**Kick-off: 96-well deep well plate, 1.1 mL**

Laboratories need a disposable plate in which to collect, dilute, mix, spin and freeze liquid samples, by hand or on robots. We plan 1,000,000 a year. It is a cheap consumable, so unit cost matters greatly.

**Must fit**
- SBS nests and carriers: footprint 127.76 x 85.48 mm within 0.25; flange 2.03 to 2.79 mm high and at least 1.27 mm wide.
- Pipette heads: 8 x 12 wells at 9 mm pitch, A1 14.38 mm from the left edge and 11.24 mm from the back.
- Silicone mats with plugs 8.6 mm in diameter and 3 mm long; films 125 x 78 mm. Sealing surface level within 0.25 mm.
- Open 96-well plates below it in a stack, with tops up to 124.5 x 82.3 mm.
- Magnets and heating blocks that reach 2.5 mm up around the well bottoms.

**Must do**
- Work with 1.1 mL per well while a tip displaces a further 0.16 mL. Hold 0.95 mL under a mat, also when frozen.
- Leave little sample behind.
- Stand no taller than 31 mm and weigh at most 65 g empty.
- Spin full at 4,000 x g on a flat carrier, with no support pad.
- Take a heat sealer's 1,470 N.
- Give less than 0.5 mm a side under a 20 N robot grip on the long sides.
- Show its orientation by eye and touch, and offer space for handwriting.
- Arrive sterile. Withstand -80 °C, 121 °C autoclaving when empty, water, 70% ethanol and bleach.

# The design

## What the spin and the sample ask for

Volume, height and the spin pull against each other. The 9 mm pitch limits each well's width, so volume has to come from depth or from thin walls.

At 4,000 x g, a 57 g plate with 96 x 1.1 mL of water presses down with 0.163 kg x 39,240 m/s² = 6.4 kN. Liquid 22.4 mm deep presses on a well's floor with 1,000 x 39,240 x 0.0224 = 0.88 MPa. The sealer's 1,470 N is much less in total, but it arrives on the sealing surface.

## Decisions

**1. One piece.** Loose tubes in a frame would mean 96 million tubes a year to mould and load. A single moulding fixes the grid in the tool and leaves no joint to leak.

**2. Round wells that share walls.**
- *Separate tubes* need steel between them. With 0.6 mm walls and 0.8 mm of steel, the bore shrinks to 7.0 mm. Holding 1.26 mL (sample plus tip) then takes about 34 mm of depth even without draft, which is over the 31 mm limit.
- *Square wells* hold more, but their flat outer walls bend. With an 8.4 mm side, 1.1 mL stands 15.6 mm deep. At half that depth, a 0.6 mm wall sees 0.31 x 8.4² / (2 x 0.6²) = 30 MPa, which is all of polypropylene's yield, so the outer walls would have to be thicker than the rest. Square corners also hold back sample.
- *Round wells* carry the pressure as hoop tension. Where the dome begins, this is 0.72 MPa x 4.0 / 0.6 = 4.8 MPa.

The tubes therefore overlap. The wall between bores is 0.6 mm at the mouth and about 1.0 mm where the domes begin.

**3. Mouth 8.4 mm, depth 26.4 mm, hemispherical bottom.** The mouth squeezes an 8.6 mm plug by 0.2 mm. The hemisphere gathers the last drop under the tip. Each well holds 1.32 mL to the brim and 1.15 mL below a 3 mm plug. The plate is 27.5 mm high.

**4. A foot under every well.** If the wells only hung from the deck, the block would carry the spin in bending across its 81 mm width. Instead, each dome thickens into a flat 3 mm across, 0.1 mm above the base. At rest the flange sets the height, so a slightly low foot cannot make the plate rock. Under load the wells sink 0.1 mm and land. If the feet took everything, each would carry 6,380 / 96 = 66 N, or 9.4 MPa over 7.1 mm².

**5. Pockets between the tubes.** Filled solid, the space between four bores would be a lump about 4.5 mm across beside 0.6 mm walls, slow to cool and prone to sink. The 77 pockets save about 12 mm² x 22.5 mm x 77 = 21 cm³, or 19 g. Without them the plate would weigh about 76 g and miss its limit. Webs fill the sharp creases where tubes meet, so the steel that forms each pocket ends at least 0.5 mm wide and not in a knife edge.

**6. Free well bottoms.** Webs stop 3.3 mm above the base, where neighbouring domes are 0.5 mm apart. Around the outer wells the ribs are cut back to the same height, to at least 5.3 mm from the wells' centres. Magnets and cupped blocks can enter below that.

**7. Raised rims for sealing.** Each mouth has a rim 0.5 mm high with a flat top 0.5 mm wide, so a hot film touches rims and not the deck. Neighbouring rims share a 0.6 mm land. This leaves no room for a lead-in, so mats must be lined up with care.

**8. A skirt backed by ribs.** The skirt is 1.2 mm thick and drafted 1 degree. On the long sides a rib joins it to the outer well at every column. Taking a strip 10 mm tall and a stiffness of 1,300 MPa, 20 N bends the 9 mm bay by 20 x 9³ / (48 x 1,300 x 1.44) = 0.16 mm. The 12 mm bay beside a corner bends 0.38 mm. Each end has only three ribs, 27 mm apart.

**9. Stacking on the deck.** A recess of 124.8 x 82.6 mm, 1 mm deep, drops over the plate below. The step and rib ends land on that plate's deck, outside its rims. The feet hang 1.4 mm into the open mouths and stay 2.6 mm above a 1.1 mL fill. On a plate of the same kind the play is 0.9 mm lengthwise and 0.8 mm across, each way. Where a foot passes the rim it has 1.3 mm of room, enough even for the 1.2 mm diagonal shift.

**10. Orientation and marking.** Diagonal flats at H1 and H12, 7.5 mm along each edge, show the front. They stop on ledges 15 mm up, so the flange stays whole for the nest. Two fields of 5 x 18 mm, 0.2 mm deep, on the right margin take handwriting.

**11. Medical polypropylene, in a radiation-stable grade.** It bears the autoclave, ethanol and bleach, and can be irradiated in its bag. Polystyrene softens below 121 °C. Polycarbonate costs more, which counts in a cheap consumable.

## Moulding 96 deep wells in one shot

Injection moulding suits a million a year. Thermoforming would stretch the sheet more than eightfold in area, so 0.6 mm walls would need sheet about 5 mm thick and would come out uneven.

- The tool pulls straight, parts at the foot of the flange and needs no slides.
- Polished, cooled pins in the moving half form the bores. The plate shrinks onto them, and a stripper plate pushes it off, so no ejector marks the rims.
- The fixed half forms domes, pockets and ribs. Bores, pockets and ribs have 0.5 degrees of draft. Ribs are 0.6 mm thick at the tip.
- One hot-runner nozzle feeds a 12 x 1 mm edge gate in the middle of the back flange. This keeps the gate off the rims and the standing face.
- Shrinkage of about 1.6% takes 2 mm off the length. It must repeat within about 0.17 percentage points to hold the footprint, since the gate stub uses up 0.1 mm of the width's 0.25.
- Rib inserts need vents towards the front, where the melt should arrive last.

**Bought:** resin, bags and cases. Mats and films are sold separately.

## From press to bag

Nothing is assembled. The order is:

1. Inject, pack and cool.
2. Open slowly and strip the plate evenly off the pins.
3. Clip off the gate and cool the plate flat.
4. Inspect rims and flatness; leak-test the wells.
5. Bag, irradiate and certify the lot.

## Check against the brief

| Target | Verdict |
|---|---|
| Footprint | Met as designed: 127.76 x 85.48 mm; a 0.1 mm gate stub stays within 0.25. Shrinkage to be tested |
| Flange | Met: 2.41 mm high, about 1.8 mm from skirt to edge at its narrowest |
| Well grid | Met: 9 mm pitch, A1 at 14.38 and 11.24 mm |
| 1.1 mL plus tip | Met: 1.26 of 1.32 mL |
| 0.95 mL frozen under a mat | Met: about 1.04 of 1.15 mL |
| Little sample left | Round bottom; residue to be tested |
| Mat and film | Plug squeeze 0.2 mm. The film covers all rims, but overhangs the deck by 1 mm at each end. Seal to be tested |
| Level within 0.25 mm | To be tested; depends on even cooling |
| Stacking, open plates | Met over mouths as wide as its own, for tops from its own 123 x 81 mm up to the largest, where 0.15 mm of play a side is left. On narrower tops the plate can slide until its feet touch the rims |
| Magnets and blocks, 2.5 mm | Met: free to 3.3 mm, for blocks that end within 5.3 mm of the outer wells' centres |
| Height, mass | Met: 27.5 mm, 57 g |
| 4,000 x g | To be tested; peak stress estimated at 14 MPa |
| 1,470 N sealer | To be tested; 2.2 MPa if spread over all feet |
| 20 N grip, long sides | Met by calculation: 0.38 mm a side at worst |
| Orientation, handwriting | Met for orientation and space; how well ink holds on polypropylene is to be tested |
| Sterility, -80 °C, autoclave, chemicals | Resin suits; to be tested. Polypropylene is brittle when deep-frozen, so drops matter |
| Low cost | Not costed; resin, cycle time, tooling, irradiation and packing have to be added up before release |

**Trade-offs and open points**
- The spin depends on the foot gap: at 0.15 mm the estimated peak rises to 25 MPa. This is still open: a sealing surface 0.25 mm out of level could widen the gap further. The feet need a tolerance of their own, with the spin worked out and tested at its limit.
- A rigid sealer head presses the outer rims first, because the middle dishes by an estimated 0.14 mm. An adaptor that backs the wells would help. Whether the laboratories' sealers can take one is still open; if they cannot and the seal test fails, the foot gap must shrink.
- On a film, mat or lid, a stacked plate stands on its feet and the recess does not locate it.
- A full 1.1 mL has no room to freeze under a mat.
- The ends are softer to grip than the long sides.
- There are no row letters; users count from the notched edge.

design.py (build123d, millimetres) builds the pieces and their assembly, and ends with product, the parts list, where each made piece names the folder of its shop programs. Its other words: order: each copy with the way it comes from, and how far; yearly: how many are made in a year; spec: the ratings, loads, sizes and flows of such a product.

FILE: design.py
from math import radians, sqrt, tan

from build123d import *


# Flange: SBS plate, ANSI/SLAS 1 (footprint) and 3 (short flange)
BASE_LENGTH, BASE_WIDTH, BASE_CORNER = 127.76, 85.48, 3.18
FLANGE_HEIGHT = 2.41
FLANGE_EDGE = 0.5

# Deck and skirt
DECK_LENGTH, DECK_WIDTH, DECK_CORNER = 123, 81, 1.6
DECK_Z = 27
DECK_EDGE = 0.4
SKIRT_DRAFT = 1
NOTCH = 7.5  # along both edges, beside H1 and H12
LEDGE_Z = 15
WALL = 1.2
INSIDE_EDGE = 0.3

# Two sunken marking fields on the right margin
FIELD_WIDTH, FIELD_LENGTH = 5, 18
FIELD_X, FIELD_PITCH = 57.5, 26.5
FIELD_DEPTH = 0.2

# Wells: wells 96, ANSI/SLAS 4; the centred grid puts A1 14.38 and 11.24 from the base's edges
COLUMNS, ROWS, PITCH = 12, 8, 9
MOUTH = 8.4
RIM_FOOT, RIM_TOP, RIM_HEIGHT = 9.6, 9.4, 0.5  # flat on top, for a sealing film
WELL_DEPTH = 26.4  # 1.32 mL to the brim, 1.1 mL at 4 under it, clear of a mat's plug
WELL_WALL = 0.6
CORE_DRAFT = 0.5  # wells, pockets and ribs

# Each dome thickens into a flat foot just clear of the bench, which lands in a centrifuge or a sealer
FOOT, FOOT_Z, FOOT_SLOPE = 3, 0.1, 45

# Webs fill the creases where neighbouring tubes meet
POCKET = 4.6  # across the tips of the hollow between four tubes
WEB_Z = 3.3  # lower edge, where the domes have parted by 0.5
END_WEB = 3.2  # beyond the outer wells' centres, where an end rib joins

# Ribs from the outer wells to the skirt: one a column, and three at each end
RIB_TIP = 0.6
END_RIBS, END_RIB_PITCH = 3, 3 * PITCH

# Stacking: the recess takes an SBS top of up to 124.5 x 82.3; the ribs stand on it, and the feet hang in its mouths
RECESS_LENGTH, RECESS_WIDTH, RECESS_DEPTH = 124.8, 82.6, 1
RIB_SETBACK, RIB_SLOPE = 6, 15  # from the outer wells' centres

HEIGHT = DECK_Z + RIM_HEIGHT
CEILING_Z = DECK_Z - WALL
DECK, CEILING, RECESS = (Plane.XY.offset(z) for z in (DECK_Z, CEILING_Z, RECESS_DEPTH))
GRID_LENGTH, GRID_WIDTH = (COLUMNS - 1) * PITCH, (ROWS - 1) * PITCH
SIDE_RIB_LENGTH = (DECK_WIDTH - GRID_WIDTH) / 2 - DECK_EDGE
END_RIB_LENGTH = (DECK_LENGTH - GRID_LENGTH) / 2 - DECK_EDGE
WELL_TAPER = tan(radians(CORE_DRAFT))
DOME_RADIUS = (MOUTH / 2 - WELL_DEPTH * WELL_TAPER) / (1 - WELL_TAPER)
DOME_Z = HEIGHT - WELL_DEPTH + DOME_RADIUS
A1_AT = [-GRID_LENGTH / 2, GRID_WIDTH / 2, HEIGHT]
GRIP_AT = [0, -(DECK_WIDTH + DECK_Z * tan(radians(SKIRT_DRAFT))) / 2, DECK_Z / 2]
STANDING = (Align.CENTER, Align.CENTER, Align.MIN)


def sides(part):
    return part.faces().filter_by(Plane.XY, reverse=True)


def skirt_body(inset, edge):
    """The drafted block with its two corner notches, smaller by inset at top and sides."""
    length, width, corner = DECK_LENGTH - 2 * inset, DECK_WIDTH - 2 * inset, DECK_CORNER - inset
    with BuildSketch() as whole:
        RectangleRounded(length, width, corner)
    with BuildSketch() as notched:
        Rectangle(length, width)
        chamfer(notched.vertices().group_by(Axis.Y)[0], NOTCH - (2 - sqrt(2)) * inset)
        fillet(notched.vertices(), corner)
    with BuildPart() as body:
        for outline, top in ((whole, LEDGE_Z), (notched, DECK_Z)):
            with BuildPart() as tier:
                extrude(outline.sketch, amount=top - inset)
                draft(sides(tier), DECK, SKIRT_DRAFT)
                fillet(tier.edges().group_by(Axis.Z)[-1], edge)
    return body.part


def bore_body():
    """The inside of one well: tapered, with a round bottom."""
    with BuildPart() as bore:
        with BuildSketch(Plane.YZ):
            with BuildLine():
                side = Polyline((0, HEIGHT - WELL_DEPTH), (0, HEIGHT), (MOUTH / 2, HEIGHT), (DOME_RADIUS, DOME_Z))
                RadiusArc(side @ 1, side @ 0, DOME_RADIUS)
            make_face()
        revolve(axis=Axis.Z)
    return bore.part


def tube_body():
    """The outside of one well: tube, dome and foot."""
    radius = DOME_RADIUS + WELL_WALL
    top_radius = radius + (CEILING_Z - DOME_Z) * WELL_TAPER
    with BuildPart() as tube:
        with BuildSketch(Plane.YZ):
            with BuildLine():
                dome = CenterArc((0, DOME_Z), radius, -FOOT_SLOPE, FOOT_SLOPE)
                Polyline(dome @ 1, (top_radius, CEILING_Z), (0, CEILING_Z), (0, FOOT_Z), (FOOT / 2, FOOT_Z), dome @ 0)
            make_face()
        revolve(axis=Axis.Z)
    return tube.part


def rib_body(length, width):
    """One drafted rib, from the stacking recess up to the deck's underside."""
    with BuildPart() as rib:
        with BuildSketch(RECESS):
            Rectangle(length, width)
        extrude(amount=CEILING_Z - RECESS_DEPTH)
        draft(sides(rib), RECESS, -CORE_DRAFT)
    return rib.part


def make_plate():
    outside, inside = skirt_body(0, DECK_EDGE), skirt_body(WALL, INSIDE_EDGE)
    tube, bore = tube_body(), bore_body()
    side_rib, end_rib = rib_body(RIB_TIP, SIDE_RIB_LENGTH), rib_body(END_RIB_LENGTH, RIB_TIP)
    with BuildPart() as plate:
        # Flange
        with BuildSketch():
            RectangleRounded(BASE_LENGTH, BASE_WIDTH, BASE_CORNER)
        extrude(amount=FLANGE_HEIGHT, taper=SKIRT_DRAFT)
        fillet(plate.edges().group_by(Axis.Z)[-1], FLANGE_EDGE)

        # Deck and skirt, blended into the flange and open below
        add(outside)
        flange_top = plate.faces().filter_by(Plane.XY).sort_by(Axis.Z)[1]
        fillet(flange_top.inner_wires()[0].edges(), INSIDE_EDGE)
        add(inside, mode=Mode.SUBTRACT)

        # Marking fields
        with BuildSketch(DECK), Locations((FIELD_X, 0)), GridLocations(0, FIELD_PITCH, 1, 2):
            Rectangle(FIELD_WIDTH, FIELD_LENGTH)
        extrude(amount=-FIELD_DEPTH, taper=SKIRT_DRAFT, mode=Mode.SUBTRACT)

        # Ribs, from the outer wells' centres into the skirt
        with GridLocations(PITCH, GRID_WIDTH + SIDE_RIB_LENGTH, COLUMNS, 2):
            add(side_rib)
        with GridLocations(GRID_LENGTH + END_RIB_LENGTH, END_RIB_PITCH, 2, END_RIBS):
            add(end_rib)

        # Stacking recess, and the ribs cut back to leave the domes free for magnets and cupped blocks
        with BuildSketch():
            RectangleRounded(RECESS_LENGTH, RECESS_WIDTH, DECK_CORNER)
        extrude(amount=RECESS_DEPTH, taper=SKIRT_DRAFT, mode=Mode.SUBTRACT)
        with BuildSketch(RECESS):
            Rectangle(GRID_LENGTH + 2 * RIB_SETBACK, GRID_WIDTH + 2 * RIB_SETBACK)
        extrude(amount=WEB_Z - RECESS_DEPTH, taper=RIB_SLOPE, mode=Mode.SUBTRACT)

        # Webs, cored by a pocket between each four wells
        with BuildPart() as webs:
            with BuildSketch(CEILING):
                Rectangle(COLUMNS * PITCH - POCKET, ROWS * PITCH - POCKET)
                with GridLocations(GRID_LENGTH, END_RIB_PITCH, 2, END_RIBS):
                    Rectangle(2 * END_WEB, POCKET)
                with GridLocations(PITCH, PITCH, COLUMNS - 1, ROWS - 1):
                    Rectangle(POCKET, POCKET, mode=Mode.SUBTRACT)
            extrude(amount=WEB_Z - CEILING_Z)
            draft(sides(webs), CEILING, -CORE_DRAFT)

        # Rims, tubes and bores
        with GridLocations(PITCH, PITCH, COLUMNS, ROWS):
            with Locations(DECK):
                Cone(RIM_FOOT / 2, RIM_TOP / 2, RIM_HEIGHT, align=STANDING)
            add(tube)
            add(bore, mode=Mode.SUBTRACT)
    return plate.part


if __name__ == "__main__":
    plate = make_plate()
    assembly = Compound(children=[
        Location((0, 0, 0)) * plate,  # Plate-1
    ])

product = {
    "name": "96-well deep well plate, 1.1 mL",
    "yearly": 1000000,
    # A radiation-stable grade, sterilised in its bag after moulding
    "pieces": {"Plate": {"folder": "plate", "material": "PP medical", "finish": "translucent white plastic"}},
    "order": [{"put": ["Plate-1"]}],
    "spec": {
        "size": [BASE_LENGTH, BASE_WIDTH, HEIGHT],
        "mates": [["Plate-1", "SBS plate"], ["Plate-1", "wells 96"]],
        "wetted": ["Plate-1"],
        "meets": ["water", "ethanol", "bleach", "autoclave"],
        "range_c": [-80, 121],  # 121 is the resin's, for an empty, unloaded plate
        "rcf": 4000,  # filled, on a flat carrier: each well stands on its own foot
        "grams": 57,  # as drawn
        "loads": [{"on": "Plate-1", "newtons": 1470, "way": [0, 0, -1]}],  # a heat sealer's head on the rims
        "acts": [  # the plate weighs 0.5 N empty, and 1.6 N once filled
            {"act": "lift", "mate": "stack of plates", "grip": "Plate-1", "at": GRIP_AT, "by": ["weight"],
             "curve": [[0, 0], [0.2, 0.5], [RECESS_DEPTH, 0.5], [30, 0.5]], "source": "worked"},
            {"act": "plate in nest", "mate": "SBS nest", "grip": "Plate-1", "at": GRIP_AT,
             "by": ["the nest's locator rubbing on the flange"],
             "curve": [[0, 0], [2, 0], [3, 4], [4, 2]], "source": "usual value"},
            {"act": "pipette into a well", "mate": "tip 1000", "hold": "Plate-1", "at": A1_AT, "by": [],
             "curve": [[0, 0], [WELL_DEPTH - 1, 0]], "source": "worked"},
            {"act": "plate grip", "mate": "robot gripper", "grip": "Plate-1", "at": GRIP_AT, "by": ["Plate-1"],
             "curve": [[0, 0], [0.05, 15]], "source": "usual value"},
            {"act": "roll on a sealing mat", "mate": "silicone mat, plug 8.6 x 3", "hold": "Plate-1", "at": A1_AT,
             "by": ["friction of a column of plugs in the bores"],
             "curve": [[0, 0], [1, 15], [2.5, 30], [3, 40]], "source": "usual value"},
            {"act": "set in a centrifuge carrier", "mate": "SBS nest", "grip": "Plate-1", "at": GRIP_AT,
             "by": ["weight"], "curve": [[0, 1.6], [29, 1.6], [30, 0]], "source": "worked"},
            {"act": "stack", "mate": "SBS plate", "grip": "Plate-1", "at": GRIP_AT, "by": ["weight"],
             "curve": [[0, 1.6], [0.9, 1.6], [RECESS_DEPTH, 0]], "source": "worked"},
            {"act": "seal peel", "mate": "sealing film 125 x 78", "hold": "Plate-1", "at": A1_AT, "by": ["adhesive"],
             "curve": [[0, 0], [PITCH, 15], [GRID_LENGTH, 12], [GRID_LENGTH + PITCH, 0]], "source": "usual value"},
        ],
    },
}
